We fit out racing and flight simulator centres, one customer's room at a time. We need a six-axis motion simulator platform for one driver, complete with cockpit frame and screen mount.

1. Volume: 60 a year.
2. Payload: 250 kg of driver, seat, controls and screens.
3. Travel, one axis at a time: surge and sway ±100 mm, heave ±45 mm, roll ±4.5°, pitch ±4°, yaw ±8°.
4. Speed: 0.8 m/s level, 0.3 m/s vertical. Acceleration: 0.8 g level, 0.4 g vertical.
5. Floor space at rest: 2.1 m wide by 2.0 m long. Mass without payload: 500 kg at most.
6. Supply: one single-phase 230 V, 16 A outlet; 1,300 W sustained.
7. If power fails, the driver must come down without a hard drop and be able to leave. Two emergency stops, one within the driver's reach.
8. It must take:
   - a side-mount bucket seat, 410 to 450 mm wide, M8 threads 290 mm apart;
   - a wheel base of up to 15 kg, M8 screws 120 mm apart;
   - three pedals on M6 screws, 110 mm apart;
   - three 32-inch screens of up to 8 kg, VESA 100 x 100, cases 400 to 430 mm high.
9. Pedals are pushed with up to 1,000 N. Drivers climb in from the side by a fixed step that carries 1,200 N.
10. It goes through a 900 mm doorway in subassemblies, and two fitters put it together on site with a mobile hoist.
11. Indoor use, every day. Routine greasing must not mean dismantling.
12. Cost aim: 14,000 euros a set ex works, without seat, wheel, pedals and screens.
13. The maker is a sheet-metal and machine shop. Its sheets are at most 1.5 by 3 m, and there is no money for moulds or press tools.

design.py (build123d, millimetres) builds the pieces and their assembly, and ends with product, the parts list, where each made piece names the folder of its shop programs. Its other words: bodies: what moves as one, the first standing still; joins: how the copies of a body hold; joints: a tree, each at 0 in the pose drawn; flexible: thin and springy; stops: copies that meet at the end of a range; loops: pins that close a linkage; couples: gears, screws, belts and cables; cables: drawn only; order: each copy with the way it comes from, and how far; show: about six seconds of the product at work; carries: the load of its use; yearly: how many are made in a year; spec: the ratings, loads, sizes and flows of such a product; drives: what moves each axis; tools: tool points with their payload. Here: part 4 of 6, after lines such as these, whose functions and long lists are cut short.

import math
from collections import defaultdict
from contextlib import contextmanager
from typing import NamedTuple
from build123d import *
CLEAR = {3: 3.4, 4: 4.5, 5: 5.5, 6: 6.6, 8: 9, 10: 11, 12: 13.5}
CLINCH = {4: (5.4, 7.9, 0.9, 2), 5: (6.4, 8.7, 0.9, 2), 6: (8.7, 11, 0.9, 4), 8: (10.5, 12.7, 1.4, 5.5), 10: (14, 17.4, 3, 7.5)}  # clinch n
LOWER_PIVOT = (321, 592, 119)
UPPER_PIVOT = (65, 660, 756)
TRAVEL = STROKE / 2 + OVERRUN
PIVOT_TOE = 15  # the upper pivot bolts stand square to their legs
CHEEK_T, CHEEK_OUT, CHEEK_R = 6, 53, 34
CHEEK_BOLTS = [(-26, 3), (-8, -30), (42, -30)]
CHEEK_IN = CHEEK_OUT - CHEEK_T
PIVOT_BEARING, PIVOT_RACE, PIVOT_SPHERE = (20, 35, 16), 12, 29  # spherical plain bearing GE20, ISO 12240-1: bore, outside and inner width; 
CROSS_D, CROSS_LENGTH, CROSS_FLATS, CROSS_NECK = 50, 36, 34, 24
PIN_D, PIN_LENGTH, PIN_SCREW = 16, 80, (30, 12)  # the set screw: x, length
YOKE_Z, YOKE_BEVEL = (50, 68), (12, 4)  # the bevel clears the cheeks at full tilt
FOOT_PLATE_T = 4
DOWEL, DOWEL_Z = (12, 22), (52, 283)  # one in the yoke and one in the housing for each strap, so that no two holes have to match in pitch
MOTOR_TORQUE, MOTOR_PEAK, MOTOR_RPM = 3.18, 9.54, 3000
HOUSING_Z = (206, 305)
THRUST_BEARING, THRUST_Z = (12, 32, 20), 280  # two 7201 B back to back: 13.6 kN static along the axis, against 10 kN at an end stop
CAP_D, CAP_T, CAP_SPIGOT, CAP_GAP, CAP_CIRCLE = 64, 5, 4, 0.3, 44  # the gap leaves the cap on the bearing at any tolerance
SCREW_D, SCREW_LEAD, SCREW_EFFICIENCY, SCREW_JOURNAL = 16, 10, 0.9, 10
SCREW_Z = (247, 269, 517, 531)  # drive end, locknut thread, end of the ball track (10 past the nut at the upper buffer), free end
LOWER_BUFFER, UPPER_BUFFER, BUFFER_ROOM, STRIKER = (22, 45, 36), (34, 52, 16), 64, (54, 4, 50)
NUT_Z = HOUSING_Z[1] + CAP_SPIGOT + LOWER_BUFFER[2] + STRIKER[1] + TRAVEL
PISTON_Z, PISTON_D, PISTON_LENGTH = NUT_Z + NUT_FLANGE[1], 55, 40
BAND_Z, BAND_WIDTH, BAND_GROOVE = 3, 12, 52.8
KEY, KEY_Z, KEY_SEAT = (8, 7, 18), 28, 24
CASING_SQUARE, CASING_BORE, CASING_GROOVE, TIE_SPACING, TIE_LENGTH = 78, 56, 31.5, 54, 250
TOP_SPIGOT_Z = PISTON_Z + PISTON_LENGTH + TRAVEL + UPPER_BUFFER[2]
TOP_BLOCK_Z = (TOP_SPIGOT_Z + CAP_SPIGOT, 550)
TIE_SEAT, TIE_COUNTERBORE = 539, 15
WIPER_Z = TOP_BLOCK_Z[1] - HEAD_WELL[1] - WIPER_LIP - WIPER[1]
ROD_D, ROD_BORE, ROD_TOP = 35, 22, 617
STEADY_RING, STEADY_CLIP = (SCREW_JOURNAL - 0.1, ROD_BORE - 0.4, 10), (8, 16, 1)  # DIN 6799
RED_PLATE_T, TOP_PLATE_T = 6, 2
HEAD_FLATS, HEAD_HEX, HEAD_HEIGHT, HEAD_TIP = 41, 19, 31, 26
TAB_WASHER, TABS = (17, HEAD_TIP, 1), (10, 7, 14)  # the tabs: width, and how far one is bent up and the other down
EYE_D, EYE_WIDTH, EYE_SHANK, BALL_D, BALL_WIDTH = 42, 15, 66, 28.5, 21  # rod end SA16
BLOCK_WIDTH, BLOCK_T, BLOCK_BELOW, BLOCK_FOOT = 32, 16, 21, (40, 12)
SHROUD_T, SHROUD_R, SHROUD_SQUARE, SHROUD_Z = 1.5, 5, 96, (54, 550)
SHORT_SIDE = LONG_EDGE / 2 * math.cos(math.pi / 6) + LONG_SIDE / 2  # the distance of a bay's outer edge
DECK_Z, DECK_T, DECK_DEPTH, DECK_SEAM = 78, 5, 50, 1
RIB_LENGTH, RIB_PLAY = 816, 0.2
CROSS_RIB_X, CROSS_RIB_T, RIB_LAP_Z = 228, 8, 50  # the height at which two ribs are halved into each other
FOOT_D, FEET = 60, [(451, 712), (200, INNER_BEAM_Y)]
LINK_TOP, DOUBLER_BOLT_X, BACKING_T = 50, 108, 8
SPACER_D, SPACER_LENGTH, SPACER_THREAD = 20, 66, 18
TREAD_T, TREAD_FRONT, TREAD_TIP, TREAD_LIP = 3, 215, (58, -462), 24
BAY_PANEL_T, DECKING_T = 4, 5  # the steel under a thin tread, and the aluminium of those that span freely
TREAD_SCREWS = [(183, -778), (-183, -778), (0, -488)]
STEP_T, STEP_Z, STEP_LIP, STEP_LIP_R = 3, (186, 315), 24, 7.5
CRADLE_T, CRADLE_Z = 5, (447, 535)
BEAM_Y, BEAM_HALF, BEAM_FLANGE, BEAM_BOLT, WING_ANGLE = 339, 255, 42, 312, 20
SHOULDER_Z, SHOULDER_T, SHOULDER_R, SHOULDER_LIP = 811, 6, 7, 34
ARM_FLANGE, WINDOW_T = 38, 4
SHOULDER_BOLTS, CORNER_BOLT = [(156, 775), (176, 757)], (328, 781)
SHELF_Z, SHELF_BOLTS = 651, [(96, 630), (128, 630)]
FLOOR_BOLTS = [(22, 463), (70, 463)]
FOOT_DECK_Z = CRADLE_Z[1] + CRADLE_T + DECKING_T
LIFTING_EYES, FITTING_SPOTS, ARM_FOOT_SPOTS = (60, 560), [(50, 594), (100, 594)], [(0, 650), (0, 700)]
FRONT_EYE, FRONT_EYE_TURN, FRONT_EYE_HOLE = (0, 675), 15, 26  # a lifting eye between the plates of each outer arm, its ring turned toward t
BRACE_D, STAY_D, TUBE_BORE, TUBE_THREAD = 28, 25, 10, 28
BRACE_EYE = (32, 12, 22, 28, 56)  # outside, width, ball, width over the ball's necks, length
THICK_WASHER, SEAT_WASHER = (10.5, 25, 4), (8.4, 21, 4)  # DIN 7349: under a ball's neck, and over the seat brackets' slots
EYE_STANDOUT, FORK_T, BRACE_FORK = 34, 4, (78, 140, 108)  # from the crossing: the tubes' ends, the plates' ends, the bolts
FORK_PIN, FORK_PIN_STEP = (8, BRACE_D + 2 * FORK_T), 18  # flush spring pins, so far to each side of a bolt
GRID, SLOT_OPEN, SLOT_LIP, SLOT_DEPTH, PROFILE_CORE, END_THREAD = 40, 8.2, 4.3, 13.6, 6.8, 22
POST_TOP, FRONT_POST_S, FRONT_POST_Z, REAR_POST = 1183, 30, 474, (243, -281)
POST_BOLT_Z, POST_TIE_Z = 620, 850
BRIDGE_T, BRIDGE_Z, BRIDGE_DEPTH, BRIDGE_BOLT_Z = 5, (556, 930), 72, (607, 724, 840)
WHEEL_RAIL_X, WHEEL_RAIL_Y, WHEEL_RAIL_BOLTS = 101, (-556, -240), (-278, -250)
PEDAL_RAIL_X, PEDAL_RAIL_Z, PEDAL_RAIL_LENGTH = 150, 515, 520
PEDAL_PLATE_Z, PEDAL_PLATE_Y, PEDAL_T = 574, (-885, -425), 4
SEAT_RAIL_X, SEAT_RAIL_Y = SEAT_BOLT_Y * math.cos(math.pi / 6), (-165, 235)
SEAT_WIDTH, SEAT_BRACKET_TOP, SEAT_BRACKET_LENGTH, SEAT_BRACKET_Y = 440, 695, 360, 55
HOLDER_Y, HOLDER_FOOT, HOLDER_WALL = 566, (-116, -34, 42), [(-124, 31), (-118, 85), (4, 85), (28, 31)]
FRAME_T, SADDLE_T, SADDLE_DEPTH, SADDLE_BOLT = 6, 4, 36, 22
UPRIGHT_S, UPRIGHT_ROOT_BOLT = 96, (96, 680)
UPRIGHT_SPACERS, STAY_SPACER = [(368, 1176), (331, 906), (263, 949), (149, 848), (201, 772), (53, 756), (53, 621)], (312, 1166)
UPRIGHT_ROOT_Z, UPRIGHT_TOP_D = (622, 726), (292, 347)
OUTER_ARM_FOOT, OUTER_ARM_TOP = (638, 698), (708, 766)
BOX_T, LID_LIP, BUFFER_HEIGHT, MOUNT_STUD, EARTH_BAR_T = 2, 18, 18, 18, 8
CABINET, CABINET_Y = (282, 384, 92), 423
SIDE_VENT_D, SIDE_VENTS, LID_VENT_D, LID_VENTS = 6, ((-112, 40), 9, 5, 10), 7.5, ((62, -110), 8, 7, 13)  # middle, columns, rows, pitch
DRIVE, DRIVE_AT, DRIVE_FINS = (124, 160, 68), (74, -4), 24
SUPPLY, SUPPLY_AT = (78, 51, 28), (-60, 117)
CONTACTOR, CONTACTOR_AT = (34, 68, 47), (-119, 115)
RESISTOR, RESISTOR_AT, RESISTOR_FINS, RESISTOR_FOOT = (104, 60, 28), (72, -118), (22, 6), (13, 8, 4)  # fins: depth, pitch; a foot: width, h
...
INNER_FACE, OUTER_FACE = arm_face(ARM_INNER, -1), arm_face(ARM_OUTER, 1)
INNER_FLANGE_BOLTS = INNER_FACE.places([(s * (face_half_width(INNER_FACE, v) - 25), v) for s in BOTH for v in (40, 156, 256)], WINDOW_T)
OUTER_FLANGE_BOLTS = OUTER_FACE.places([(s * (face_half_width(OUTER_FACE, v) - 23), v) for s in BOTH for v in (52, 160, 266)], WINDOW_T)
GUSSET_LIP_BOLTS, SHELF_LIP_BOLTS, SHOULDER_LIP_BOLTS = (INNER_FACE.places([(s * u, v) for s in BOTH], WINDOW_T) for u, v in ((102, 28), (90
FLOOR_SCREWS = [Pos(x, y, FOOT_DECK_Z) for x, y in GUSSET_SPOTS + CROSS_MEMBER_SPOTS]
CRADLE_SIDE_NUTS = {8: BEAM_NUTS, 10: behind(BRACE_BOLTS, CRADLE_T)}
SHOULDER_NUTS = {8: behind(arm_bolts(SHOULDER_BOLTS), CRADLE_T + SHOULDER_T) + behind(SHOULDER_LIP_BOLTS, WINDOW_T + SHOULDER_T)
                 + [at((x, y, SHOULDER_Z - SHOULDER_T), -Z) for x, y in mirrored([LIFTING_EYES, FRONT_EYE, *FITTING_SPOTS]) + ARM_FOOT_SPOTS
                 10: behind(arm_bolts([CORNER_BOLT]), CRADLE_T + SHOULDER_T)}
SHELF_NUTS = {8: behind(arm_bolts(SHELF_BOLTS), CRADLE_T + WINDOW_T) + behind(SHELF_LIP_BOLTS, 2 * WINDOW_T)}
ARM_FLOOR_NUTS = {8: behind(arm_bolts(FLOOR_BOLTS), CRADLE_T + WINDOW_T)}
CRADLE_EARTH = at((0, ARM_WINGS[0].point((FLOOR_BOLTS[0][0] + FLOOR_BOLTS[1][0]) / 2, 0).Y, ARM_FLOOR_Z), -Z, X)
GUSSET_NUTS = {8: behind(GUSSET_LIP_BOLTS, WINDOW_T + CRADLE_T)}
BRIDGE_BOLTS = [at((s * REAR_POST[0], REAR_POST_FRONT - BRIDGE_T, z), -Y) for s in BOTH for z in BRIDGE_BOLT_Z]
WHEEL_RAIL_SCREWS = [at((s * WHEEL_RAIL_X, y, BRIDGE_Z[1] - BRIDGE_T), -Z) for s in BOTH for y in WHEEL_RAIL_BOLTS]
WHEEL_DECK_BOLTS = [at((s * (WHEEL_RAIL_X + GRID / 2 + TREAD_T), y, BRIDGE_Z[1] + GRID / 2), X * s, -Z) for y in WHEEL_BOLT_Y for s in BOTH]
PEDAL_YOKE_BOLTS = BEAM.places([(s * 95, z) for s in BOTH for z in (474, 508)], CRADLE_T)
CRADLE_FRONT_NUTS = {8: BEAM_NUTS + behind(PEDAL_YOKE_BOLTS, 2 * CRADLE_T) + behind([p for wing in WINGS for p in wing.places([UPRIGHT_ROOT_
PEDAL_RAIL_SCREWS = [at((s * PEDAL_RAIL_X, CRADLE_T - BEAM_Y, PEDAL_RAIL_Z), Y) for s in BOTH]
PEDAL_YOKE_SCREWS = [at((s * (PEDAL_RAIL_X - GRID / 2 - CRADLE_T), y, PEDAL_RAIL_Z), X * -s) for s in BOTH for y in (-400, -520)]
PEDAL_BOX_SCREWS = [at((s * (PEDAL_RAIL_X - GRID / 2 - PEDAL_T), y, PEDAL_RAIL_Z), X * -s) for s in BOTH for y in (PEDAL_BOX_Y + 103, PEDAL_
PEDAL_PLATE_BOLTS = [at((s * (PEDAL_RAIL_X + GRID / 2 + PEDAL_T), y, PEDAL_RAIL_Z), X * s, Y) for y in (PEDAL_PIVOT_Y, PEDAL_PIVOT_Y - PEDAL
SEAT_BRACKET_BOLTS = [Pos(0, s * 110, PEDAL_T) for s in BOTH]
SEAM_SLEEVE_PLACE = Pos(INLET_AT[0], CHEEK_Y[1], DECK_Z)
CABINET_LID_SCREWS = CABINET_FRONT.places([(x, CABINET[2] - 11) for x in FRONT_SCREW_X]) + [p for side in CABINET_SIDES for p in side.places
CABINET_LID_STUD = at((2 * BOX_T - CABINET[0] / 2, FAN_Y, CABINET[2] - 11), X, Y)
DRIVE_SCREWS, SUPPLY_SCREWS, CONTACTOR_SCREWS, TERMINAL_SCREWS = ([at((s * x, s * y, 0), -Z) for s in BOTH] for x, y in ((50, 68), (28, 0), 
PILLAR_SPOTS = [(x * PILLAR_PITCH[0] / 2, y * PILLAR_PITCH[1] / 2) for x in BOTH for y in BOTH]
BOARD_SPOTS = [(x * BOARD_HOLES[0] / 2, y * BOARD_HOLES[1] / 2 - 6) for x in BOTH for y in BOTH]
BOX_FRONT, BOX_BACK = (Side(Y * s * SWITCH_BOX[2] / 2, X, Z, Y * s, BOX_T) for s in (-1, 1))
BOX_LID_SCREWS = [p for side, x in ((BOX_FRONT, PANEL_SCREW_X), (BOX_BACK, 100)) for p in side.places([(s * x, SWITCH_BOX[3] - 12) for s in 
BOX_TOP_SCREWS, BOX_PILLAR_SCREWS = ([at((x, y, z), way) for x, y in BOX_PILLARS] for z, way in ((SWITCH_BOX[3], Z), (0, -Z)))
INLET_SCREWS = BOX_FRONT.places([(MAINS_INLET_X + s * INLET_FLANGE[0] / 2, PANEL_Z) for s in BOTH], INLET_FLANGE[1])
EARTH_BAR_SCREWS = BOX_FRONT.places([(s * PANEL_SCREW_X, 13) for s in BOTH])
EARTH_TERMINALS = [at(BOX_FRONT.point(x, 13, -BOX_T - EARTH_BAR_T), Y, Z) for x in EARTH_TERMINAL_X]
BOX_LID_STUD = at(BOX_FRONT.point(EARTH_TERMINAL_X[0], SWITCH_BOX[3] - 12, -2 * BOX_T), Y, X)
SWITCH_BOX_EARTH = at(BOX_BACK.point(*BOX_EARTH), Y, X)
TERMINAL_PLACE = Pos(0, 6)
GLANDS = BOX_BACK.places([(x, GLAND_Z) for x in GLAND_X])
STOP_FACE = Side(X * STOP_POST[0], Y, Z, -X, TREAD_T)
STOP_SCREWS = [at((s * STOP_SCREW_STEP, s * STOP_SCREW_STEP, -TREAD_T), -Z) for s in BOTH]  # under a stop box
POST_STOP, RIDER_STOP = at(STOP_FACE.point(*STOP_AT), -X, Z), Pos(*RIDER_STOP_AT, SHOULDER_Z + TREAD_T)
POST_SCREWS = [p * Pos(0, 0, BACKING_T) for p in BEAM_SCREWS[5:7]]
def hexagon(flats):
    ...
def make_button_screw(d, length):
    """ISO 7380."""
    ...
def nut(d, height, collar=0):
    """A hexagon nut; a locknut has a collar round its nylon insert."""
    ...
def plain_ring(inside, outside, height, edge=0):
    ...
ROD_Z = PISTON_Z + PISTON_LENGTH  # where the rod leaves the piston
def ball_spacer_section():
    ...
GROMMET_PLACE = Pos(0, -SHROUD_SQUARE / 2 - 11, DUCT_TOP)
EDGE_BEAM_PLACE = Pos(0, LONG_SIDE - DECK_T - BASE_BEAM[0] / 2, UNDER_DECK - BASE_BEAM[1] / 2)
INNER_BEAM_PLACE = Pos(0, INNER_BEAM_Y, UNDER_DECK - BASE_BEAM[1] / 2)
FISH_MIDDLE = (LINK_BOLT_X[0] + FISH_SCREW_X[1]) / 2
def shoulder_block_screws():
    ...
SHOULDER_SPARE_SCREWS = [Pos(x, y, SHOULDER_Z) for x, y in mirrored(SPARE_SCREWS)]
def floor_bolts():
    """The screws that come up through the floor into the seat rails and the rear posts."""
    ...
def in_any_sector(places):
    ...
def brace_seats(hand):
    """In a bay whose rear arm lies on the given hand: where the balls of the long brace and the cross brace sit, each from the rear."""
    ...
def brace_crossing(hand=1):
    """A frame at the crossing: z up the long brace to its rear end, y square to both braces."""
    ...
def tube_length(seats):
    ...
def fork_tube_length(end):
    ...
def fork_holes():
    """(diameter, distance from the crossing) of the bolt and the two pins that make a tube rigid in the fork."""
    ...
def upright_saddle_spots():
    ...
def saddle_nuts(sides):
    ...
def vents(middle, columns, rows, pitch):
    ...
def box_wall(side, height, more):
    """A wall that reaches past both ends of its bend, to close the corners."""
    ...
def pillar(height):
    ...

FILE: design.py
def make_pillar():
    return pillar(PILLAR[1])


def make_lid_pillar():
    """Four of them bear the switch box's lid under a foot."""
    return pillar(SWITCH_BOX[3] - 2 * BOX_T)


def make_cabinet_lid():
    top, x, y = level(CABINET[2], BOX_T), CABINET[0] / 2 - BOX_T, CABINET[1] / 2 - BOX_T
    with BuildPart() as part:
        for side in panel(top, rectangle(-x, x, -y, y), dict.fromkeys(range(4), 90)):
            flange(side, LID_LIP)
        pierce(top, LID_VENT_D, [(s * x, y) for s in BOTH for x, y in vents(*LID_VENTS)])
        holes(CABINET_LID_SCREWS, CLINCH[4][0], 2 * BOX_T)
        holes([CABINET_LID_STUD], EARTH_STUD[0], BOX_T)
    return part.part


def make_earth_stud():
    """Its head lies flush in a floor or in a lid's lip."""
    head, length = EARTH_STUD
    with BuildPart() as part:
        turned([(0, -BOX_T), (head / 2, -BOX_T), (head / 2, 0), (2.5, 0), (2.5, length), (0, length)])
    return part.part


def make_toothed_washer():
    """As it lies, pressed flat."""
    return plain_ring(*TOOTHED_WASHER)


def make_rubber_mount():
    """An M6 stud below, an M6 thread above."""
    with BuildPart() as part:
        turned([(0, -MOUNT_STUD), (3, -MOUNT_STUD), (3, 0), (12.5, 0), (11, BUFFER_HEIGHT / 2), (12.5, BUFFER_HEIGHT), (3, BUFFER_HEIGHT), (3, BUFFER_HEIGHT - 8), (0, BUFFER_HEIGHT - 8)])
    return part.part


def cased_unit(size, screws):
    with BuildPart() as part:
        Box(*size, align=STAND)
        chamfer(part.edges().filter_by(Axis.Z), 2)
        holes(screws, 4, 8)
    return part.part


def make_servo_drive():
    with BuildPart() as part:
        add(cased_unit(DRIVE, DRIVE_SCREWS))
        with Locations(Pos(0, 0, DRIVE[2])), GridLocations(12, 0, 9, 1):
            Box(7, DRIVE[1], DRIVE_FINS, align=HANG, mode=Mode.SUBTRACT)
    return part.part


def make_power_supply():
    return cased_unit(SUPPLY, SUPPLY_SCREWS)


def make_brake_resistor():
    (width, depth, height), (fins, pitch), (foot, thick, gap) = RESISTOR, RESISTOR_FINS, RESISTOR_FOOT
    with BuildPart() as part:
        prism(Plane.XY, rectangle(-width / 2, width / 2, -depth / 2, depth / 2), gap, gap + height)
        with Locations(Pos(0, 0, gap + height)), GridLocations(pitch, 0, width // pitch, 1):
            Box(pitch - 2, depth, fins, align=HANG, mode=Mode.SUBTRACT)
        with GridLocations(width + foot - 4, 0, 2, 1):
            Box(foot, depth, thick, align=STAND)
        holes([Pos(x, y, thick) for x, y in PILLAR_SPOTS], CLEAR[4], thick)
    return part.part


def make_contactor():
    return cased_unit(CONTACTOR, CONTACTOR_SCREWS)


def make_terminal_block():
    return cased_unit(TERMINALS, TERMINAL_SCREWS)


def make_fan():
    square, thick = FAN
    with BuildPart() as part:
        prism(Plane.XY, rectangle(-square / 2, square / 2, -square / 2, square / 2, 4), 0, thick)
        turned(ring(26, square - 3, 0, thick), Mode.SUBTRACT)
        with Locations(Pos(0, 0, thick / 2)), PolarLocations(20.5, 7):
            Box(17, 12, 1, rotation=(35, 0, 0))
        holes([Pos(x * FAN_HOLES / 2, y * FAN_HOLES / 2, thick) for x in BOTH for y in BOTH], 4, thick)
    return part.part


def make_control_board():
    """Bus node of a cabinet, with the two stop relays and the contactor's switch; the first of the three is also the motion controller."""
    with BuildPart() as part:
        prism(Plane.XY, rectangle(-BOARD[0] / 2, BOARD[0] / 2, -BOARD[1] / 2, BOARD[1] / 2), 0, BOARD[2])
        holes([Pos(x, y, BOARD[2]) for x, y in BOARD_SPOTS], 3.2, BOARD[2])
        holes([Pos(x - BOARD_AT[0] + s * JACK_PEGS[0] / 2, BOARD[1] / 2 - JACK_PEGS[1], BOARD[2]) for x, *_ in DATA_PORTS[1:3] for s in BOTH], 3.2, BOARD[2])
    return part.part


def make_standoff():
    return plain_ring(3, 4.2, BOARD_Z)


def make_socket_nut():
    return nut(16, 8)


def make_gland_nut():
    return nut(16, 8)


def snap_in(width, height, depth, bezel):
    """The body of a panel part: its bezel lies on z = 0, and two sprung barbs catch behind the wall."""
    prism(Plane.XY, rectangle(-width / 2, width / 2, -height / 2, height / 2), -depth, 0)
    prism(Plane.XY, bezel, 0, 2.5)
    prism(Plane.XZ, mirrored([(width / 2, -BOX_T - 7), (width / 2 + 0.6, -BOX_T - 0.5), (width / 2 + 0.6, -BOX_T)]), -4, 4)


def make_rocker_switch():
    with BuildPart() as part:
        snap_in(30, 22, ROCKER_DEPTH, rectangle(-16.5, 16.5, -12.5, 12.5, 1.5))
        prism(Plane.XZ, [(-13, 2.5), (13, 2.5), (13, 8), (0, 4.5), (-13, 4)], -10, 10)
    return part.part


def make_circuit_breaker():
    width, height, depth = BREAKER
    with BuildPart() as part:
        snap_in(width, height, depth, rectangle(-13.5, 13.5, -7, 7, 1))
        turned(ring(0, 8, 2, 8, 1))
    return part.part


def coupler_outline(more=0):
    x, y = (size / 2 + more for size in C20_WELL[:2])
    return rectangle(-x, x, -y, y, 3)


def inlet_well():
    prism(Plane.XY, coupler_outline(), -C20_WELL[2], 3, Mode.SUBTRACT)
    add([Solid.make_box(*C20_PIN).moved(Pos(x - C20_PIN[0] / 2, y - C20_PIN[1] / 2, -C20_WELL[2])) for x, y in C20_PINS])


def make_cabinet_inlet():
    with BuildPart() as part:
        snap_in(*C20_BODY, INLET_DEPTH, centred(0, 0, 37, 29, 2))
        inlet_well()
    return part.part


def make_mains_inlet():
    pitch, t = INLET_FLANGE
    with BuildPart() as part:
        prism(Plane.XY, centred(0, 0, *C20_BODY), -30, 0)
        prism(Plane.XY, mirrored([(16, -14.5, 3), (28, 0, 5), (16, 14.5, 3)]), 0, t)
        holes([Pos(s * pitch / 2, 0, t) for s in BOTH], CLEAR[3], t)
        inlet_well()
    return part.part


def make_cabinet_plug():
    with BuildPart() as part:
        prism(Plane.XY, coupler_outline(0.02), -C20_WELL[2], 2.5)
        prism(Plane.XY, rectangle(-17, 17, -12.5, 12.5, 4), 2.5, 34)
        turned([(0, 34), (9, 34), (5.5, 50), (0, 50)])
        with Locations(*[(x, y, -C20_WELL[2]) for x, y in C20_PINS]):
            Box(*C20_PIN, align=STAND, mode=Mode.SUBTRACT)
    return part.part


def make_motor_socket():
    """A keyed circular socket; its nut clamps the wall."""
    with BuildPart() as part:
        turned([(0, -14), (8, -14), (8, 0), (10, 0), (10, 2), (8, 2), (8, 8), (6.2, 8), (6.2, 1), (0, 1)])
        prism(Plane.XY, rectangle(5, 7, -1, 1), 1, 8)
    return part.part


def make_motor_plug():
    with BuildPart() as part:
        turned([(0, 2), (4.9, 2), (4.9, 8), (8, 8), (8, 2.5), (9.5, 2.5), (9.5, 12), (8, 12), (8, 28), (6, LEG_PLUG_LENGTH), (0, LEG_PLUG_LENGTH)])
    return part.part


def make_encoder_socket():
    """The same shell with eight poles, so that no motor plug goes in."""
    return make_motor_socket()


def make_encoder_plug():
    return make_motor_plug()


def switch_box_outline(narrower, shorter):
    front, back, depth, _ = SWITCH_BOX
    return mirrored([((front + back) / 4 - (front - back) / 2 / depth * y - narrower, y) for y in (shorter - depth / 2, depth / 2 - shorter)])


def make_switch_box():
    with BuildPart() as part:
        for side in panel(Side(Vector(), X, Y, -Z, BOX_T), switch_box_outline(BOX_T + 0.5, 0), {1: (90, 2, 2), 3: 90}):
            flange(side, SWITCH_BOX[3], corner=1)
        pierce(level(BOX_T, BOX_T), CLEAR[6], SWITCH_BOX_FEET)
        holes(BOX_LID_SCREWS + EARTH_BAR_SCREWS + [SWITCH_BOX_EARTH], CLEAR[5], BOX_T)
        holes(moved(TERMINAL_PLACE, TERMINAL_SCREWS) + BOX_PILLAR_SCREWS, CLEAR[4], BOX_T)
        holes(INLET_SCREWS, CLEAR[3], INLET_FLANGE[1] + BOX_T)
        holes(GLANDS, 16.2, BOX_T)
        for side, (x, z), (w, h, *_) in ((BOX_FRONT, (MAINS_INLET_X, PANEL_Z), C20_BODY), (BOX_BACK, BREAKER_AT, BREAKER)):
            windows(side, [rectangle(x - w / 2 - 0.1, x + w / 2 + 0.1, z - h / 2 - 0.1, z + h / 2 + 0.1)])
        pierce(BOX_FRONT, 22.5, [(ISOLATOR_X, PANEL_Z)])
        pierce(BOX_FRONT, 12.2, [(0, PANEL_Z)])
    return part.part


def make_switch_box_lid():
    with BuildPart() as part:
        right, back, left, front = panel(level(SWITCH_BOX[3], BOX_T), switch_box_outline(0, BOX_T), {0: (90, 9, 9), 1: (90, 3, 3), 2: (90, 9, 9), 3: (90, 3, 3)})
        for side in (right, left):
            box_wall(side, SWITCH_BOX[3], 11)
        for side in (front, back):
            flange(side, LID_LIP + 1)
        holes(BOX_LID_SCREWS, CLINCH[5][0], 2 * BOX_T)
        holes([BOX_LID_STUD], EARTH_STUD[0], BOX_T)
        holes(BOX_TOP_SCREWS, CLEAR[4], BOX_T)
    return part.part


def make_earth_bar():
    """Bonds the switch box, and has a screw terminal for each earth wire."""
    face = BOX_FRONT._replace(origin=BOX_FRONT.point(0, 0, -BOX_T), t=EARTH_BAR_T)
    with BuildPart() as part:
        panel(face, rectangle(-PANEL_SCREW_X - 8, PANEL_SCREW_X + 8, 6, 20, 2))
        holes(EARTH_BAR_SCREWS + EARTH_TERMINALS, 5, BOX_T + EARTH_BAR_T)
    return part.part


def make_ring_lug():
    hole, across, t, barrel, reach = LUG
    with BuildPart() as part:
        Cylinder(across / 2, t, align=STAND)
        prism(Plane.XY, rectangle(0, reach, -barrel / 2, barrel / 2), 0, t)
        prism(Plane.YZ, rectangle(-barrel / 2, barrel / 2, 0, barrel, 1.5), reach - 8, reach)
        holes([Pos(0, 0, t)], hole, t)
    return part.part


def make_isolator():
    """The yellow plate, with the threaded neck that goes through a 22 mm hole."""
    with BuildPart() as part:
        prism(Plane.XY, rectangle(-34, 34, -34, 34, 2), 0, 6)
        turned(ring(0, 22, -14, 0))
        holes([Pos(0, 0, 6)], 8, 20)
    return part.part


def make_isolator_knob():
    with BuildPart() as part:
        turned([(0, -14), (3.95, -14), (3.95, 6.1), (28, 6.1), (28, 16, 2), (24, 16), (24, 13), (0, 13)])
        prism(Plane.XY, mirrored([(5, -24, 3), (5, 6), (11, 6), (0, 23, 2)]), 13, 30)
    return part.part


def make_isolator_contacts():
    with BuildPart() as part:
        prism(Plane.XY, rectangle(-22, 22, -21, 21, 3), -56, -BOX_T)
        holes([Pos(0, 0, -BOX_T)], 22, 13)
    return part.part


def make_pilot_lamp():
    with BuildPart() as part:
        turned([(0, -24), (6, -24), (6, -BOX_T - 5), (6.5, -BOX_T - 0.5), (6.5, -BOX_T), (6, -BOX_T), (6, 0), (8, 0), (8, 2), (6, 2), (5, 6, 3), (0, 6)])
    return part.part


def make_gland():
    with BuildPart() as part:
        turned([(4.5, -8), (8, -8), (8, 0), (7.6, 0), (7.6, 5.5), (10.6, 5.5), (10.6, 20), (7.6, 25), (4.5, 25)])
        prism(Plane.XY, hexagon(19), 0, 3.5)
        holes([Pos(0, 0, 4)], 9, 5)
    return part.part


def make_seam_sleeve():
    """Glued over the seam of a sector's floor; a mains lead is drawn through it before its end is wired."""
    across, height, length, middle = SEAM_SLEEVE
    with BuildPart() as part:
        prism(Plane.XZ, mirrored([(across / 2, 0), (across / 2, 1.5), (6, height, 3)]), -length / 2, length / 2)
        holes([at((0, length / 2, middle), Y)], MAINS_CABLE + 0.4, length)
    return part.part


def make_post_foot():
    with BuildPart() as part:
        panel(level(DECK_Z + BACKING_T, BACKING_T), rectangle(*POST_FOOT, 5))
        holes(POST_SCREWS, CLEAR[6], BACKING_T)
    return part.part


def make_stop_post():
    """A channel, welded on its foot, that holds a stop button at hand height; its open side gives access to the button's screws."""
    (_, width, depth), (y, z) = STOP_POST, STOP_AT
    with BuildPart() as part:
        for side in panel(STOP_FACE, rectangle(y - width / 2, y + width / 2, DECK_Z + BACKING_T, z + width / 2), {1: 90, 2: 90, 3: 90}):
            flange(side, depth)
        countersunk(moved(POST_STOP, STOP_SCREWS), 4, TREAD_T, 4.8)
    return part.part


def make_stop_shelf():
    """Lies under the holder's foot, and carries the rider's stop button."""
    top, (x, y), half = level(SHOULDER_Z + TREAD_T, TREAD_T), RIDER_STOP_AT, STOP_BOX[0] / 2
    with BuildPart() as part:
        panel(top, rounded([(x - half, y - half), (x + half, y - half), (HOLDER_FOOT[1], HOLDER_Y), (HOLDER_FOOT[1], HOLDER_Y + HOLDER_FOOT[2]), (HOLDER_FOOT[0], HOLDER_Y + HOLDER_FOOT[2]), (x - half, y + half)], 5))
        pierce(top, CLEAR[8], [(-x, y) for x, y in FITTING_SPOTS])
        countersunk(moved(RIDER_STOP, STOP_SCREWS), 4, TREAD_T, 4.8)
    return part.part


def make_stop_box():
    square, height = STOP_BOX
    screws = [(x * (square - STOP_NOTCH) / 2, y * (square - STOP_NOTCH) / 2) for x in BOTH for y in BOTH]
    head = make_button_screw(4, 2)
    with BuildPart() as part:
        prism(Plane.XY, centred(0, 0, square, square, 4), 0, height)
        fillet(part.edges().group_by(Axis.Z)[-1], 3)
        prism(Plane.XY, centred(0, 0, square, square), STOP_SEAM - 0.4, STOP_SEAM + 0.4, Mode.SUBTRACT)
        prism(Plane.XY, centred(0, 0, square - 1.6, square - 1.6, 3), STOP_SEAM - 0.4, STOP_SEAM + 0.4)
        for x, y in screws:
            prism(Plane.XY, centred(x + math.copysign(2, x), y + math.copysign(2, y), STOP_NOTCH + 4, STOP_NOTCH + 4, 4), STOP_SEAM + 6, height, Mode.SUBTRACT)
        add([head.moved(Pos(x, y, STOP_SEAM + 6)) for x, y in screws])
        turned(ring(0, 44, height, height + 1))
        turned(ring(0, 29, height, height + 12))
        holes([Pos(0, 0, height + 12)], 22, 20 + STOP_TRAVEL)
        holes([at((square / 2, 0, STOP_SEAM + KNOCK_OUT_D / 2 + 3), X)], KNOCK_OUT_D, 2)
        gland = Plane(at((-square / 2, 0, height / 2), -X))
        prism(gland, hexagon(16), -1, 4)
        with Locations(gland):
            Cylinder(7.5, STOP_GLAND, align=STAND)
        holes(STOP_SCREWS, 4, TREAD_T + 9)
    return part.part


def make_stop_button():
    with BuildPart() as part:
        turned([(0, -8), (10.95, -8), (10.95, 18), (20, 18), (20, 25, 3), (0, 28)])
        with PolarLocations(24, 12):
            Cylinder(5, 30, align=STAND, mode=Mode.SUBTRACT)
    return part.part


# ======================================================================== Where everything goes, and in which order
PLACES, BODIES, JOINS, STEPS = defaultdict(list), defaultdict(list, base=[]), [], [[]]


def numbers(vector):
    return [round(v, 6) for v in vector]


class Bench(NamedTuple):
    """Puts copies on one body, at places given in one frame, and notes each step of the assembly."""
    frame: Location
    body: str

    def way(self, direction):
        return numbers((self.frame * Pos(direction)).position - self.frame.position)

    def point(self, *spot):
        return numbers((self.frame * Pos(*spot)).position)

    def on(self, body):
        return Bench(self.frame, body)

    def within(self, frame):
        return Bench(self.frame * frame, self.body)

    def copy(self, piece, place=HERE):
        PLACES[piece].append(self.frame * place)
        BODIES[self.body].append(f"{piece}-{len(PLACES[piece])}")
        return BODIES[self.body][-1]

    def step(self, names, way, travel):
        STEPS[-1].append({"put": names, "from": self.way(way.normalized()), "travel": travel})
        return names

    def put(self, piece, place=HERE, way=Z, travel=100):
        return self.step([self.copy(piece, place)], way, travel)[0]

    def each(self, piece, places, way=Z, travel=100):
        return self.step([self.copy(piece, place) for place in places], way, travel)

    def screw(self, piece, places, travel=None):
        """Each copy goes in along its own axis; those that are parallel, in one step."""
        rows = defaultdict(list)
        for place in places:
            rows[tuple(numbers(place.z_axis.direction))].append(place)
        return [name for way, row in rows.items() for name in self.each(piece, row, Vector(way), travel or int(piece.rpartition("x")[2]) + 2)]

    def nutted(self, piece, seats, place=HERE, way=Z, travel=100):
        """A sheet piece, with its clinch nuts pressed in beforehand."""
        with self.group(f"{piece.lower()} {len(PLACES[piece]) + 1} with nuts", way, travel):
            name = self.put(piece, place)
            for size, places in seats.items():
                join(self.screw(f"Clinch nut M{size}", moved(place, places), 4), name, "press")  # it holds by the metal that it squeezes into its undercut
        return name

    @contextmanager
    def group(self, name, way=Z, travel=100):
        """What is put inside is built aside first, and goes in as one."""
        STEPS.append([])
        yield
        steps = STEPS.pop()
        STEPS[-1].append({"group": name, "steps": steps})
        self.step(["@" + name], way, travel)


def join(names, other, how):
    JOINS.extend([name, other, how] for name in ([names] if isinstance(names, str) else names))


def fit_lugs(bench, places):
    """One lug to a terminal, on a toothed washer that bites into the bare metal; returns the places on the lugs."""
    bench.screw("Toothed washer", places, 15)
    bench.screw("Ring lug", [p * Pos(0, 0, TOOTHED_WASHER[2]) for p in places], 15)
    return [p * Pos(0, 0, TOOTHED_WASHER[2] + LUG[2]) for p in places]


def fit_earth_screws(bench, places, t):
    """Terminals through a sheet of this thickness, which hold nothing else."""
    bench.screw("Button screw M5x16", fit_lugs(bench, places))
    bench.screw("Locknut M5", behind(places, t), 15)


def fit_earth_studs(bench, sheet, places):
    join(bench.each("Earth stud", places, -places[0].z_axis.direction, 18), sheet, "press")  # its ribbed head is left plain
    bench.screw("Locknut M5", fit_lugs(bench, places), 15)


LEGS = [(k, hand) for k in range(3) for hand in BOTH]
JOINTS, LOOPS, COUPLES, STOPS, DRIVES = [], [], [], [], []


def leg_frames(hand):
    """In a sector: the frames of the leg, of its cross, and of its upper joint."""
    low, high = (Vector(hand * x, y, z) for x, y, z in (LOWER_PIVOT, UPPER_PIVOT))
    across = Y.cross(high - low).normalized()
    return at(low, high - low, across), at(low, Y, across), Pos(high) * Rot(0, 0, -hand * PIVOT_TOE)


def block_place(hand):
    """The block of an upper joint, its foot toward the middle of the shoulder."""
    return leg_frames(hand)[2] * Rot(0, 0, 90 - 90 * hand)

def build_actuator(n, leg):
    """The ball screw in its casing, with the rod and the motor."""
    rod, spindle = leg.on(f"rod {n}"), leg.on(f"screw {n}")
    screw, ball_nut = leg.step([spindle.copy("Ball screw"), rod.copy("Ball nut", Pos(0, 0, NUT_Z))], Z, 100)
    rod.put("Grease nipple", Pos(0, 0, NUT_Z) * NIPPLE_PLACE, -Y, 10)
    join(spindle.put("Steady ring", Pos(0, 0, SCREW_Z[2]), Z, 20), screw, "press")
    spindle.put("Steady clip", Pos(0, 0, SCREW_Z[2] + STEADY_RING[2]), -X, 15)
    rod.put("Piston", Pos(0, 0, PISTON_Z), Z, 130)
    striker = rod.put("Striker", Pos(0, 0, NUT_Z - STRIKER[1]), -Z, 160)
    rod.screw("Countersunk screw M5x25", NUT_BOLTS)
    low_buffer = leg.put("Lower buffer", Pos(0, 0, HOUSING_Z[1] + CAP_SPIGOT), -Z, 105)
    join(low_buffer, leg.put("Bearing cap", Pos(0, 0, HOUSING_Z[1] - CAP_T), -Z, 70), "glue")
    leg.step([spindle.copy("Thrust bearing inner", Pos(0, 0, THRUST_Z)), leg.copy("Thrust bearing outer", Pos(0, 0, THRUST_Z))], -Z, 60)
    spindle.put("Bearing locknut", at(Z * THRUST_Z, -Z), -Z, 45)
    spindle.put("Screw key", HERE, -X, 5)
    housing = leg.put("Bearing housing", HERE, -Z, 70)
    leg.screw("Cap screw M5x35", CAP_BOLTS, 105)
    for turn in (0, 180):
        rod.put("Piston key", Pos(0, 0, PISTON_Z + KEY_Z) * Rot(0, 0, turn), X * cos(turn), 20)
    STEPS[-1].append({"put": [rod.copy("Guide band", Pos(0, 0, PISTON_Z + BAND_Z + 0.1))], "in_place": "opened"})
    tube = rod.put("Rod", Pos(0, 0, ROD_Z), Z, 110)
    high_buffer = rod.put("Upper buffer", Pos(0, 0, ROD_Z), Z, 170)
    join(high_buffer, tube, "press")
    leg.put("Casing", Pos(0, 0, HOUSING_Z[1]), Z, 320)
    with leg.group(f"rod guide {n}", Z, 110):
        block = leg.put("Top block")
        join(leg.put("Rod bush", Pos(0, 0, TOP_SPIGOT_Z), -Z, 35), block, "press")
        join(leg.put("Wiper", Pos(0, 0, WIPER_Z), Z, 15), block, "press")
    leg.screw("Tie bolt", [Pos(x, y, TIE_SEAT) for x, y in TIE_SPOTS], TIE_LENGTH + 10)
    with leg.group(f"motor {n}", -Z, 70):
        motor = leg.step([leg.copy("Servo motor", Pos(0, 0, HOUSING_Z[0])), spindle.copy("Servo rotor", Pos(0, 0, HOUSING_Z[0]))], Z, 100)
        coupling = spindle.put("Coupling", HERE, Z, 30)
    join([motor[1], screw], coupling, "clamp")
    leg.screw("Cap screw M6x20", MOTOR_BOLTS)
    thrust = 2000 * math.pi * SCREW_EFFICIENCY / SCREW_LEAD
    JOINTS.append({"name": f"leg {n}", "type": "slide", "on": leg.body, "moves": rod.body, "at": leg.point(0, 0, TOP_BLOCK_Z[0]), "axis": leg.way(Z), "range": [-TRAVEL, TRAVEL]})
    JOINTS.append({"name": f"motor {n}", "type": "hinge", "on": leg.body, "moves": spindle.body, "at": leg.point(0, 0, THRUST_Z), "axis": leg.way(Z)})
    COUPLES.append({"follows": f"motor {n}", "drive": f"leg {n}", "ratio": -360 / SCREW_LEAD, "between": [screw, ball_nut], "unit": True})
    STOPS.append({"joint": f"leg {n}", "at": -TRAVEL, "between": [striker, low_buffer]})
    STOPS.append({"joint": f"leg {n}", "at": TRAVEL, "between": [high_buffer, block]})
    DRIVES.append({"joint": f"leg {n}", "by": motor, "rated": round(MOTOR_TORQUE * thrust, -1), "peak": round(MOTOR_PEAK * thrust - 5, -1), "speed": MOTOR_RPM / 60 * SCREW_LEAD, "brake": False})
    return housing


def build_leg(n, sector, hand):
    frame, cross_frame, top_frame = leg_frames(hand)
    base = Bench(SECTORS[sector], "base")
    leg, cross, top = Bench(base.frame * frame, f"casing {n}"), Bench(base.frame * cross_frame, f"cross {n}"), Bench(base.frame * top_frame, "cradle")
    pivot, rod = base.within(Pos(frame.position)), leg.on(f"rod {n}")
    wire_leg(leg, sector, hand)
    with base.group(f"leg {n}", Z, 150):
        housing = build_actuator(n, leg)
        with leg.group(f"foot {n}", -Z, 50):
            yoke = leg.put("Yoke")
            leg.put("Foot plate", HERE, Z, 20)
            leg.screw("Button screw M5x12", [Pos(x, y, YOKE_Z[1] + FOOT_PLATE_T) for x, y in FOOT_PLATE_SPOTS])
            with leg.group(f"cross {n}", -Z, 60):
                spider = cross.put("Cross")
                for s in BOTH:
                    join(cross.put("Pin bush", at(X * s * CROSS_FLATS / 2, X * s), X * s, 25), spider, "press")
            leg.put("Yoke pin", at(X * -PIN_LENGTH / 2, X), X, 90)
            leg.put("Set screw", PIN_SCREW_PLACE, -Z, 20)
        for turn in (0, 180):
            leg.put("Motor strap", Rot(0, 0, turn), X * cos(turn), 20)
        for block, z in zip((yoke, housing), DOWEL_Z):
            join(leg.screw("Dowel", [p * Pos(0, 0, -DOWEL[1]) for p in STRAP_DOWELS if p.position.Z == z], 25), block, "press")
        leg.screw("Countersunk screw M6x20", STRAP_BOLTS)
        leg.put("Shroud", HERE, Y, 110)
        leg.screw("Button screw M6x10", SHROUD_TOP)
        leg.screw("Button screw M6x8", SHROUD_LOW + SHROUD_MID)
        with leg.group(f"duct {n}", -Y, 40):
            duct = leg.put("Cable duct")
            join(leg.put("Grommet", GROMMET_PLACE, Z, 10), duct, "snap")
        leg.put("Back cover", HERE, -Y, 3)
        leg.screw("Button screw M5x10", DUCT_SCREWS + COVER_SCREWS)
        for s in BOTH:
            with pivot.group(f"pivot bearing {n}{'ab'[s < 0]}", Y * s, 30):
                plate = pivot.put("Bearing plate" if s != hand else "Bearing plate left", at(Y * s * CHEEK_IN, Y * s, X * -s))
                seat = at(Y * s * (CHEEK_IN - PIVOT_BEARING[2] / 2), Y * -s)
                inner, outer = pivot.step([pivot.on(cross.body).copy("Pivot bearing inner", seat), pivot.copy("Pivot bearing outer", seat)], Y * s, 20)
                pivot.put("Support ring", at(Y * s * CHEEK_IN, Y * -s), Y * s, 10)
            join(outer, plate, "press")
        join(inner, spider, "press")  # on the inner trunnion only: the outer plate is pushed in by its float while the leg goes between the cheeks
        leg.put("Red plate", Pos(0, 0, SHROUD_Z[1]), Z, 80)
        leg.put("Top plate", Pos(0, 0, SHROUD_Z[1] + RED_PLATE_T), Z, 80)
        leg.screw("Button screw M5x16", [Pos(x, y, SHROUD_Z[1] + RED_PLATE_T + TOP_PLATE_T) for x, y in TOP_PLATE_SPOTS])
        rod.put("Rod head", Pos(0, 0, ROD_TOP), Z, 25)
        with leg.group(f"upper joint {n}", Z, 30):
            eye_place = at(top_frame.position, frame.z_axis.direction, top_frame.y_axis.direction.cross(frame.z_axis.direction))
            top.step([base.on(rod.body).copy("Rod end", eye_place), top.copy("Rod end ball", at((0, 0, 0), Y))], Z, 50)
            rod.put("Jam nut M16", Pos(0, 0, ROD_TOP + HEAD_HEIGHT + TAB_WASHER[2]), -Z, 35)
            rod.put("Tab washer", Pos(0, 0, ROD_TOP + HEAD_HEIGHT), -Z, 35)
    base.screw("Cap screw M8x16", [Pos(frame.position) * at((hand * x, s * CHEEK_OUT, z), Y * s) for s in BOTH for x, z in CHEEK_BOLTS], 70)
    cross.put("Thick washer", at(Z * -CHEEK_IN, -Z), -Z, 70)
    cross.screw("Button screw M10x20", [at(Z * (-CHEEK_IN - THICK_WASHER[2]), -Z)], 70)
    join(pivot.put("Pivot cap", at(Y * CHEEK_OUT, Y), Y, 10), f"Cheek rib-{2 * sector + 1}", "press")
    JOINTS[:0] = [{"name": f"lean {n}", "type": "hinge", "on": "base", "moves": cross.body, "at": leg.point(0, 0, 0), "axis": base.way(Y), "range": [-13, 13]},
                  {"name": f"tilt {n}", "type": "hinge", "on": cross.body, "moves": leg.body, "at": leg.point(0, 0, 0), "axis": leg.way(X), "range": [-14.5, 14.5]}]
    if n == 1:
        JOINTS.append({"name": "shoulder", "type": "ball", "on": rod.body, "moves": "cradle", "at": top.point(0, 0, 0), "axis": top.way(Y), "range": [-18, 18]})
    else:
        LOOPS.append({"between": [rod.body, "cradle"], "type": "ball", "at": top.point(0, 0, 0), "axis": top.way(Y)})


def hang_on_leg(sector, hand, block):
    """With the cradle on the hoist, a leg is swung up between the ears of its block, and the spacers are pushed into its ball."""
    top, outside = sector.within(leg_frames(hand)[2]), BALL_WIDTH / 2 + ball_spacer_section()[-1][1]
    for s in BOTH:
        join(top.put("Ball spacer", at(Y * s * BALL_WIDTH / 2, Y * s), Y * s, 38), block, "clamp")
    top.screw("Cap screw M12x90", [at(Y * -outside, -Y)])
    top.put("Locknut M12", at(Y * outside, Y), Y, 25)
    sector.screw("Cap screw M5x30", moved(block_place(hand), BLOCK_CLAMP_SCREWS))


def build_base():
    for k, frame in enumerate(SECTORS):
        sector = Bench(frame, "base")
        with sector.group(f"sector {k + 1}", Y, 300):
            deck = sector.put("Deck")
            cheeks = sector.each("Cheek rib", [Pos(0, y) for y in CHEEK_Y], -Z, 140)
            cross_ribs = sector.each("Cross rib", [Pos(s * CROSS_RIB_X, 0) for s in BOTH], -Z, 60)
            end_ribs = sector.each("End rib", [Pos(s * (RIB_LENGTH + CROSS_RIB_T) / 2, 0) for s in BOTH], -Z, 60)
            join(cheeks + cross_ribs + end_ribs, deck, "weld")  # stitched fillet welds
            join(cheeks[1:] + cross_ribs, sector.put("Inner deck"), "weld")
            for member in (*cheeks, sector.put("Edge beam", EDGE_BEAM_PLACE, -Z, 60)):
                join(cross_ribs + end_ribs, member, "weld")  # fillet welds, full depth
            join(cross_ribs, sector.put("Inner beam", INNER_BEAM_PLACE, -Z, 60), "weld")
            sector.each("Cheek spacer", behind(CHEEK_TIES, CHEEK_T), -Z, 60)
            sector.screw("Cap screw M8x120", CHEEK_TIES)
            sector.screw("Locknut M8", behind(CHEEK_TIES, 2 * CHEEK_OUT), 16)
            for place in from_bays(SIDE_ANGLES):
                sector.nutted("Side angle", SIDE_ANGLE_NUTS, place, -Z, 60)
            sector.screw("Button screw M6x12", BEAM_SCREWS if k else BEAM_SCREWS[:5] + BEAM_SCREWS[7:])  # the stop post's foot takes the other two
            sector.screw("Button screw M6x16", from_bays([angle * p for angle in SIDE_ANGLES for p in SIDE_ANGLE_SCREWS]))
            sector.screw("Button screw M8x16", EDGE_BOLTS + INNER_EDGE_BOLTS)
            fit_earth_screws(sector, DECK_EARTHS[k == 1:], DECK_T)
            if k == 1:  # a spare terminal
                sector.screw("Button screw M5x16", DECK_EARTHS[:1])
                sector.screw("Locknut M5", behind(DECK_EARTHS[:1], DECK_T), 15)
            join(sector.put("Seam sleeve", SEAM_SLEEVE_PLACE), deck, "glue")
            sector.screw("Rubber mount", CABINET_MOUNTS, 25)
            sector.screw("Locknut M6", behind(CABINET_MOUNTS[1::2], DECK_T), 60)
            sector.each("Fishplate", from_bays([Pos(s * FISH_MIDDLE, DECK_T + BACKING_T / 2 - SHORT_SIDE) * Rot(0, 0, 90 - 90 * s) for s in BOTH]), -Z, 60)
            sector.screw("Button screw M5x12", from_bays(FISH_SCREWS))
            sector.each("Levelling foot", [Pos(s * x, y) for x, y in FEET for s in BOTH], -Z, 30)
    for k, frame in enumerate(SECTORS):
        bay = Bench(frame, "base")
        with bay.group(f"link bar {k + 1}", Z, 70):
            bay.nutted("Link bar", LINK_BAR_NUTS)
            bay.put("Link doubler", HERE, -Z, 60)
            bay.screw("Button screw M8x16", DOUBLER_BOLTS)
        bay.screw("Button screw M8x16", LINK_BOLTS)
        bay.put("Inner link")
        bay.screw("Button screw M8x16", INNER_LINK_BOLTS)
        with bay.group(f"tread bracket {k + 1}", Z, 70):
            bay.nutted("Tread bracket", TREAD_BRACKET_NUTS)
            bay.each("Spacer", INNER_SPACERS, Y, 20)
            bay.screw("Button screw M8x20", [p * Pos(0, 0, SPACER_LENGTH + DECK_T) for p in INNER_SPACERS])
        bay.screw("Button screw M8x20", behind(INNER_SPACERS, DECK_T))
        if k == 1:
            with bay.group("step"):
                step_panel = bay.put("Step panel")
                join(bay.nutted("Step riser", RISER_NUTS), step_panel, "weld")  # stitched fillet welds
            bay.screw("Button screw M6x16", [Pos(x, y, BAY_PANEL_Z) for x, y in TREAD_SCREWS], 120)
        else:
            with bay.group(f"tread {k + 1}"):
                bay.put("Tread panel")
                bay.put("Tread")
                if k == 0:
                    mounts = [Pos(x, y, TREAD_Z) for x, y in SWITCH_BOX_MOUNTS]
                    bay.screw("Rubber mount", mounts, 25)
                    bay.screw("Locknut M6", behind(mounts, TREAD_T + BAY_PANEL_T), 40)
            bay.screw("Button screw M6x20", [Pos(x, y, TREAD_Z) for x, y in TREAD_SCREWS])
    bay = Bench(SECTORS[1], "base")
    bay.nutted("Step leg right", STEP_LEG_NUTS[0], HERE, X)
    bay.nutted("Step leg left", STEP_LEG_NUTS[1], HERE, -X)
    bay.screw("Button screw M8x20", STEP_BOLTS)
    bay.screw("Locknut M8", behind(STEP_BOLTS, 2 * STEP_T), 70)
    bay.put("Lower tread", HERE, -Y, 250)
    bay.screw("Button screw M6x16", LOW_TREAD_SCREWS)
    bay.put("Upper tread")
    bay.screw("Button screw M6x16", HIGH_TREAD_SCREWS)


def fit_eye(bench, seat, toward, tube_end):
    """A rod end with its jam nut, screwed into the end of a tube."""
    way = (seat.position - toward).normalized()
    across = seat.z_axis.direction.cross(way)
    with bench.group(f"eye {len(PLACES['Brace eye']) + 1}", way, 30):
        bench.step([bench.copy("Brace eye", at(seat.position, way, across)), bench.copy("Brace eye ball", seat)], way, 30)
        bench.put("Jam nut M12", at(tube_end, way), -way, 35)


def fit_washers(bench, seats):
    bench.screw("Thick washer", [seat * Pos(0, 0, -BRACE_EYE[3] / 2 - THICK_WASHER[2]) for seat in seats], 10)


def fit_strut(bench, piece, seats):
    a, b = (seat.position for seat in seats)
    half = (a - b).normalized() * tube_length(seats) / 2
    bench.put(piece, at((a + b) / 2 - half, half))
    fit_eye(bench, seats[0], b, (a + b) / 2 + half)
    fit_eye(bench, seats[1], a, (a + b) / 2 - half)


def build_cradle():
    cradle = Bench(HERE, "cradle")
    sectors = [cradle.within(frame) for frame in SECTORS]
    blocks = {}
    with cradle.group("cradle", Z, 300):
        cradle.nutted("Cradle front", CRADLE_FRONT_NUTS)
        for bay, shelves in ((sectors[1], ((1, X), (2, -X))), (sectors[2], ((0, -X),))):
            for k, way in shelves:  # each goes on one wing, before the other closes its arm
                sectors[k].nutted("Arm shelf", SHELF_NUTS, HERE, way, 60)
            bay.nutted("Cradle side", CRADLE_SIDE_NUTS, HERE, Z * 0.4 - Y, 120)
        for k, sector in enumerate(sectors):
            bare = [k != 2, k != 1]  # the wings that carry no post plate

            def free(spots):
                return [p for wing, keep in zip(ARM_WINGS, bare) if keep for p in wing.places(spots)]

            sector.nutted("Arm floor", ARM_FLOOR_NUTS, HERE, -Z, 50)
            if k == 0:
                fit_earth_screws(sector, [CRADLE_EARTH], WINDOW_T)
            sector.nutted("Corner gusset", GUSSET_NUTS, HERE, -Y, 60)
            with sector.group(f"shoulder {k + 1} with blocks"):
                sector.nutted("Shoulder", SHOULDER_NUTS)
                sector.screw("Countersunk screw M6x16", SHOULDER_SPARE_SCREWS)
                sector.screw("Locknut M6", behind(SHOULDER_SPARE_SCREWS, SHOULDER_T), 70)
                for hand in BOTH:
                    blocks[k, hand] = sector.put("Joint block", block_place(hand), -Z, 80)
                sector.screw("Countersunk screw M8x25", shoulder_block_screws()[::2])
                sector.screw("Countersunk screw M8x30", shoulder_block_screws()[1::2])
                sector.screw("Locknut M8", behind(shoulder_block_screws()[1::2], SHOULDER_T + BLOCK_FOOT[1]), 70)
            sector.screw("Button screw M8x20", arm_bolts(SHOULDER_BOLTS))
            sector.screw("Button screw M8x16", arm_bolts(SHELF_BOLTS[1:]) + free(SHELF_BOLTS[:1] + FLOOR_BOLTS))
            if k:
                sector.screw("Button screw M10x20", arm_bolts([CORNER_BOLT]))
            sector.put("Inner window plate", HERE, INNER_FACE.out, 30)
            sector.put("Outer window plate", HERE, OUTER_FACE.out, 30)
            sector.screw("Button screw M8x16", INNER_FLANGE_BOLTS + GUSSET_LIP_BOLTS + SHELF_LIP_BOLTS + SHOULDER_LIP_BOLTS + OUTER_FLANGE_BOLTS)
            sector.put("Cross member", HERE, Z, 120)
        cradle.put("Foot deck", HERE, Z, 300)
        cradle.screw("Button screw M8x25", in_any_sector(FLOOR_SCREWS))
        cradle.each("Lifting eye", [Pos(s * LIFTING_EYES[0], LIFTING_EYES[1], SHOULDER_Z) for s in BOTH], Z, 20)
        for s, arm in zip(BOTH, (sectors[2], sectors[1])):  # the four eyes stand round the centre of mass, so a four-leg sling hangs the cradle level
            arm.nutted("Outer arm foot", saddle_nuts(OUTER_ARM_FOOT), Pos(0, 0, SHOULDER_Z) * Rot(0, 180, 0), Z, 50)
            arm.screw("Button screw M8x16", [Pos(x, y, SHOULDER_Z + SADDLE_T) for x, y in ARM_FOOT_SPOTS])
            arm.put("Lifting eye", Pos(*FRONT_EYE, SHOULDER_Z) * Rot(0, 0, s * FRONT_EYE_TURN), Z, 20)
        build_cockpit(cradle)
    for k, hand in LEGS:
        hang_on_leg(sectors[k], hand, blocks[k, hand])
    for bay, hand in ((sectors[1], 1), (sectors[2], -1)):
        (long_seats, cross_seats), crossing = brace_seats(hand), brace_crossing(hand)
        gap, _, bolt = BRACE_FORK
        fit_washers(bay, long_seats + cross_seats)
        with bay.group(f"braces {'left' if hand > 0 else 'right'}", -Y, 40):
            fit_strut(bay, "Cross brace", cross_seats)
            fork = bay.within(crossing)
            halves = []
            for end, (piece, s) in enumerate(zip(("Long brace rear", "Long brace front"), BOTH)):
                tube = at(Z * s * gap, Z * s, X)
                halves.append(fork.put(piece, tube, Z * s, 50))
                fit_eye(bay, long_seats[end], crossing.position, (crossing * tube * Pos(0, 0, fork_tube_length(end))).position)
            for s in BOTH:
                fork.put("Brace fork", at(Y * s * BRACE_D / 2, Y * s, Z), Y * s, 30)
            out = Y * math.copysign(1, -crossing.y_axis.direction.Y)
            for half, s in zip(halves, BOTH):
                join(fork.screw("Spring pin", [at(out * -FORK_PIN[1] / 2 + Z * s * along, out) for _, along in fork_holes()[1:]], 40), half, "press")
            fork.screw("Button screw M8x50", [at(out * (BRACE_D / 2 + FORK_T) + Z * s * bolt, out) for s in BOTH])
            fork.screw("Locknut M8", [at(out * -(BRACE_D / 2 + FORK_T) + Z * s * bolt, -out) for s in BOTH], 20)
        heads = [seat * Pos(0, 0, BRACE_EYE[3] / 2) for seat in long_seats + cross_seats]
        bay.screw("Button screw M10x50", heads[:1])
        bay.screw("Button screw M10x45", heads[1:])


def slot_nuts(bench, screws, under, along, travel):
    """A nut for each screw, slid into the profile from the end that lies along the given way; under is the thickness that the screws clamp."""
    bench.each("Slot nut", [at((p * Pos(0, 0, -under)).position, p.z_axis.direction, along) for p in screws], along, travel)


def fit_cap(bench, bar, place, piece="End cap"):
    join(bench.put(piece, place, place.z_axis.direction, 15), bar, "press")  # the ribs of its pegs are left plain

def build_cockpit(cradle):
    for s, wing in zip(BOTH, WINGS):
        plate = at(wing.point(0, 0, CRADLE_T / 2), Z, wing.u)
        cradle.put("Post plate", plate, wing.out, 30)
        cradle.screw("Button screw M8x20", wing.places(FLOOR_BOLTS, CRADLE_T))
        build_upright(cradle, wing, s)
        bolts = [p * Rot(180, 0, 0) for p in wing.places([(FRONT_POST_S, POST_BOLT_Z)]) + wing.places([(FRONT_POST_S, POST_TIE_Z)], -PEDAL_T)]
        with cradle.group(f"front post {'right' if s > 0 else 'left'}", Z, 900):
            foot = at(wing.point(FRONT_POST_S, FRONT_POST_Z, CRADLE_T + GRID / 2), Z, wing.u)
            post = cradle.put("Front post", foot)
            slot_nuts(cradle, bolts[:1], CRADLE_T, Z, 600)
            slot_nuts(cradle, bolts[1:], CRADLE_T + PEDAL_T, Z, 360)
            fit_cap(cradle, post, foot * Pos(0, 0, POST_TOP - FRONT_POST_Z))
        cradle.screw("Button screw M8x16", bolts[:1])
        cradle.put("Post tie", Pos(0, 0, POST_TIE_Z) * Rot(0, 90 - 90 * s, 0), -wing.out, 30)
        cradle.screw("Button screw M8x20", bolts[1:])
    tie_bolts = [at((s * (REAR_POST[0] + GRID / 2 + PEDAL_T), REAR_POST[1], POST_TIE_Z), X * s) for s in BOTH]
    with cradle.group("wheel bridge", Z, 700):
        cradle.put("Bridge")
        for k, s in enumerate(BOTH):
            with cradle.group(f"rear post {k + 1}", Y, 30):
                post = cradle.put("Rear post", Pos(s * REAR_POST[0], REAR_POST[1], FOOT_DECK_Z))
                slot_nuts(cradle, BRIDGE_BOLTS[3 * k:3 * k + 3], BRIDGE_T, Z, 600)
                slot_nuts(cradle, [tie_bolts[k]], PEDAL_T, Z, 360)
                fit_cap(cradle, post, Pos(s * REAR_POST[0], REAR_POST[1], POST_TOP))
            with cradle.group(f"wheel rail {k + 1}", Z, 30):
                ends = [at((s * WHEEL_RAIL_X, y, BRIDGE_Z[1] + GRID / 2), way, X) for y, way in zip(WHEEL_RAIL_Y, (-Y, Y))]
                rail = cradle.put("Wheel rail", ends[0] * Rot(180, 0, 0))
                slot_nuts(cradle, WHEEL_RAIL_SCREWS[2 * k:2 * k + 2], BRIDGE_T, Y, 80)
                slot_nuts(cradle, WHEEL_DECK_BOLTS[k::2], TREAD_T, Y, 220)
                fit_cap(cradle, rail, ends[0])
                fit_cap(cradle, rail, ends[1])
        cradle.screw("Button screw M8x16", BRIDGE_BOLTS + WHEEL_RAIL_SCREWS)
        cradle.put("Wheel deck", HERE, Z, 80)
        cradle.screw("Button screw M8x16", WHEEL_DECK_BOLTS[:2])
        cradle.screw("Clamping lever", WHEEL_DECK_BOLTS[2:], 20)
    cradle.screw("Button screw M8x16", tie_bolts)
    under = floor_bolts()
    for k, s in enumerate(BOTH):
        bracket = Pos(s * SEAT_RAIL_X, SEAT_BRACKET_Y, FOOT_DECK_Z + GRID) * Rot(0, 0, 90 - 90 * s)
        with cradle.group(f"seat rail {k + 1}", Z, 300):
            ends = [at((s * SEAT_RAIL_X, y, FOOT_DECK_Z + GRID / 2), way, X) for y, way in zip(SEAT_RAIL_Y, (-Y, Y))]
            rail = cradle.put("Seat rail", ends[0] * Rot(180, 0, 0))
            slot_nuts(cradle, under[3 * k:3 * k + 2], CRADLE_T + DECKING_T, Y, 400)
            slot_nuts(cradle, moved(bracket, SEAT_BRACKET_BOLTS), PEDAL_T, Y, 400)
            fit_cap(cradle, rail, ends[0])
            fit_cap(cradle, rail, ends[1])
            cradle.put("Seat bracket", bracket, Z, 30)
            cradle.screw("Seat washer", moved(bracket, SEAT_BRACKET_BOLTS), 10)
            cradle.screw("Cap screw M8x20", moved(bracket * Pos(0, 0, SEAT_WASHER[2]), SEAT_BRACKET_BOLTS))
        cradle.screw("Cap screw M8x20", under[3 * k:3 * k + 2])
        cradle.screw("Cap screw M8x25", [under[3 * k + 2]])
    with cradle.group("pedal rails", -Y, 100):
        cradle.put("Pedal yoke")
        for k, s in enumerate(BOTH):
            with cradle.group(f"pedal rail {k + 1}", X * s, 30):
                root = at((s * PEDAL_RAIL_X, -BEAM_Y, PEDAL_RAIL_Z), -Y, X)
                rail = cradle.put("Pedal rail", root)
                slot_nuts(cradle, PEDAL_YOKE_SCREWS[2 * k:2 * k + 2], CRADLE_T, Y, 220)
                slot_nuts(cradle, PEDAL_BOX_SCREWS[2 * k:2 * k + 2] + PEDAL_PLATE_BOLTS[k::2], PEDAL_T, -Y, 400)
                fit_cap(cradle, rail, root * Pos(0, 0, PEDAL_RAIL_LENGTH))
        cradle.put("Pedal box", HERE, -Y, 120)
        cradle.screw("Button screw M8x16", PEDAL_YOKE_SCREWS + PEDAL_BOX_SCREWS)
    cradle.screw("Button screw M8x16", PEDAL_YOKE_BOLTS)
    cradle.screw("Button screw M8x25", PEDAL_RAIL_SCREWS, 75)
    cradle.put("Pedal plate", HERE, Z, 160)
    cradle.screw("Cap screw M8x16", PEDAL_PLATE_BOLTS[:2])
    cradle.screw("Clamping lever", [p * Rot(0, 0, 180) for p in PEDAL_PLATE_BOLTS[2:]], 20)


PAIR = SPACER_LENGTH / 2 + FRAME_T


def pair_bolts(spots):
    return [at((s * PAIR, y, z), X * s) for s in BOTH for y, z in spots]


def fit_pair(bench, plate, spacers):
    """Two plates with their spacers; spacers is {piece: spots}."""
    bench.put(plate, Pos(FRAME_T / 2 - PAIR, 0))
    for piece, spots in spacers.items():
        bench.each(piece, [at((-SPACER_LENGTH / 2, y, z), X) for y, z in spots], X, 20)
    bench.put(plate, Pos(PAIR - FRAME_T / 2, 0), X, 20)
    bench.screw("Button screw M8x20", pair_bolts([spot for spots in spacers.values() for spot in spots]))


def upright_bench(cradle, wing):
    """x across the pair, y out from the wing."""
    return cradle.within(at(wing.point(UPRIGHT_S, 0), Z, wing.out.cross(Z)))


def build_upright(cradle, wing, hand):
    upright = upright_bench(cradle, wing)
    upright.nutted("Upright root", saddle_nuts(UPRIGHT_ROOT_Z), at(Y * CRADLE_T, -Y, X), Y, 30)
    upright.screw("Button screw M8x25", [at((0, CRADLE_T + SADDLE_T, SHELF_BOLTS[0][1]), Y)])
    upright.screw("Button screw M8x20", [at((0, CRADLE_T + SADDLE_T, UPRIGHT_ROOT_BOLT[1]), Y)])
    with upright.group(f"upright {'right' if hand > 0 else 'left'}", Y, 60):
        fit_pair(upright, "Upright plate", {"Spacer": UPRIGHT_SPACERS})
    upright.screw("Button screw M8x16", pair_bolts(upright_saddle_spots()[:2]))
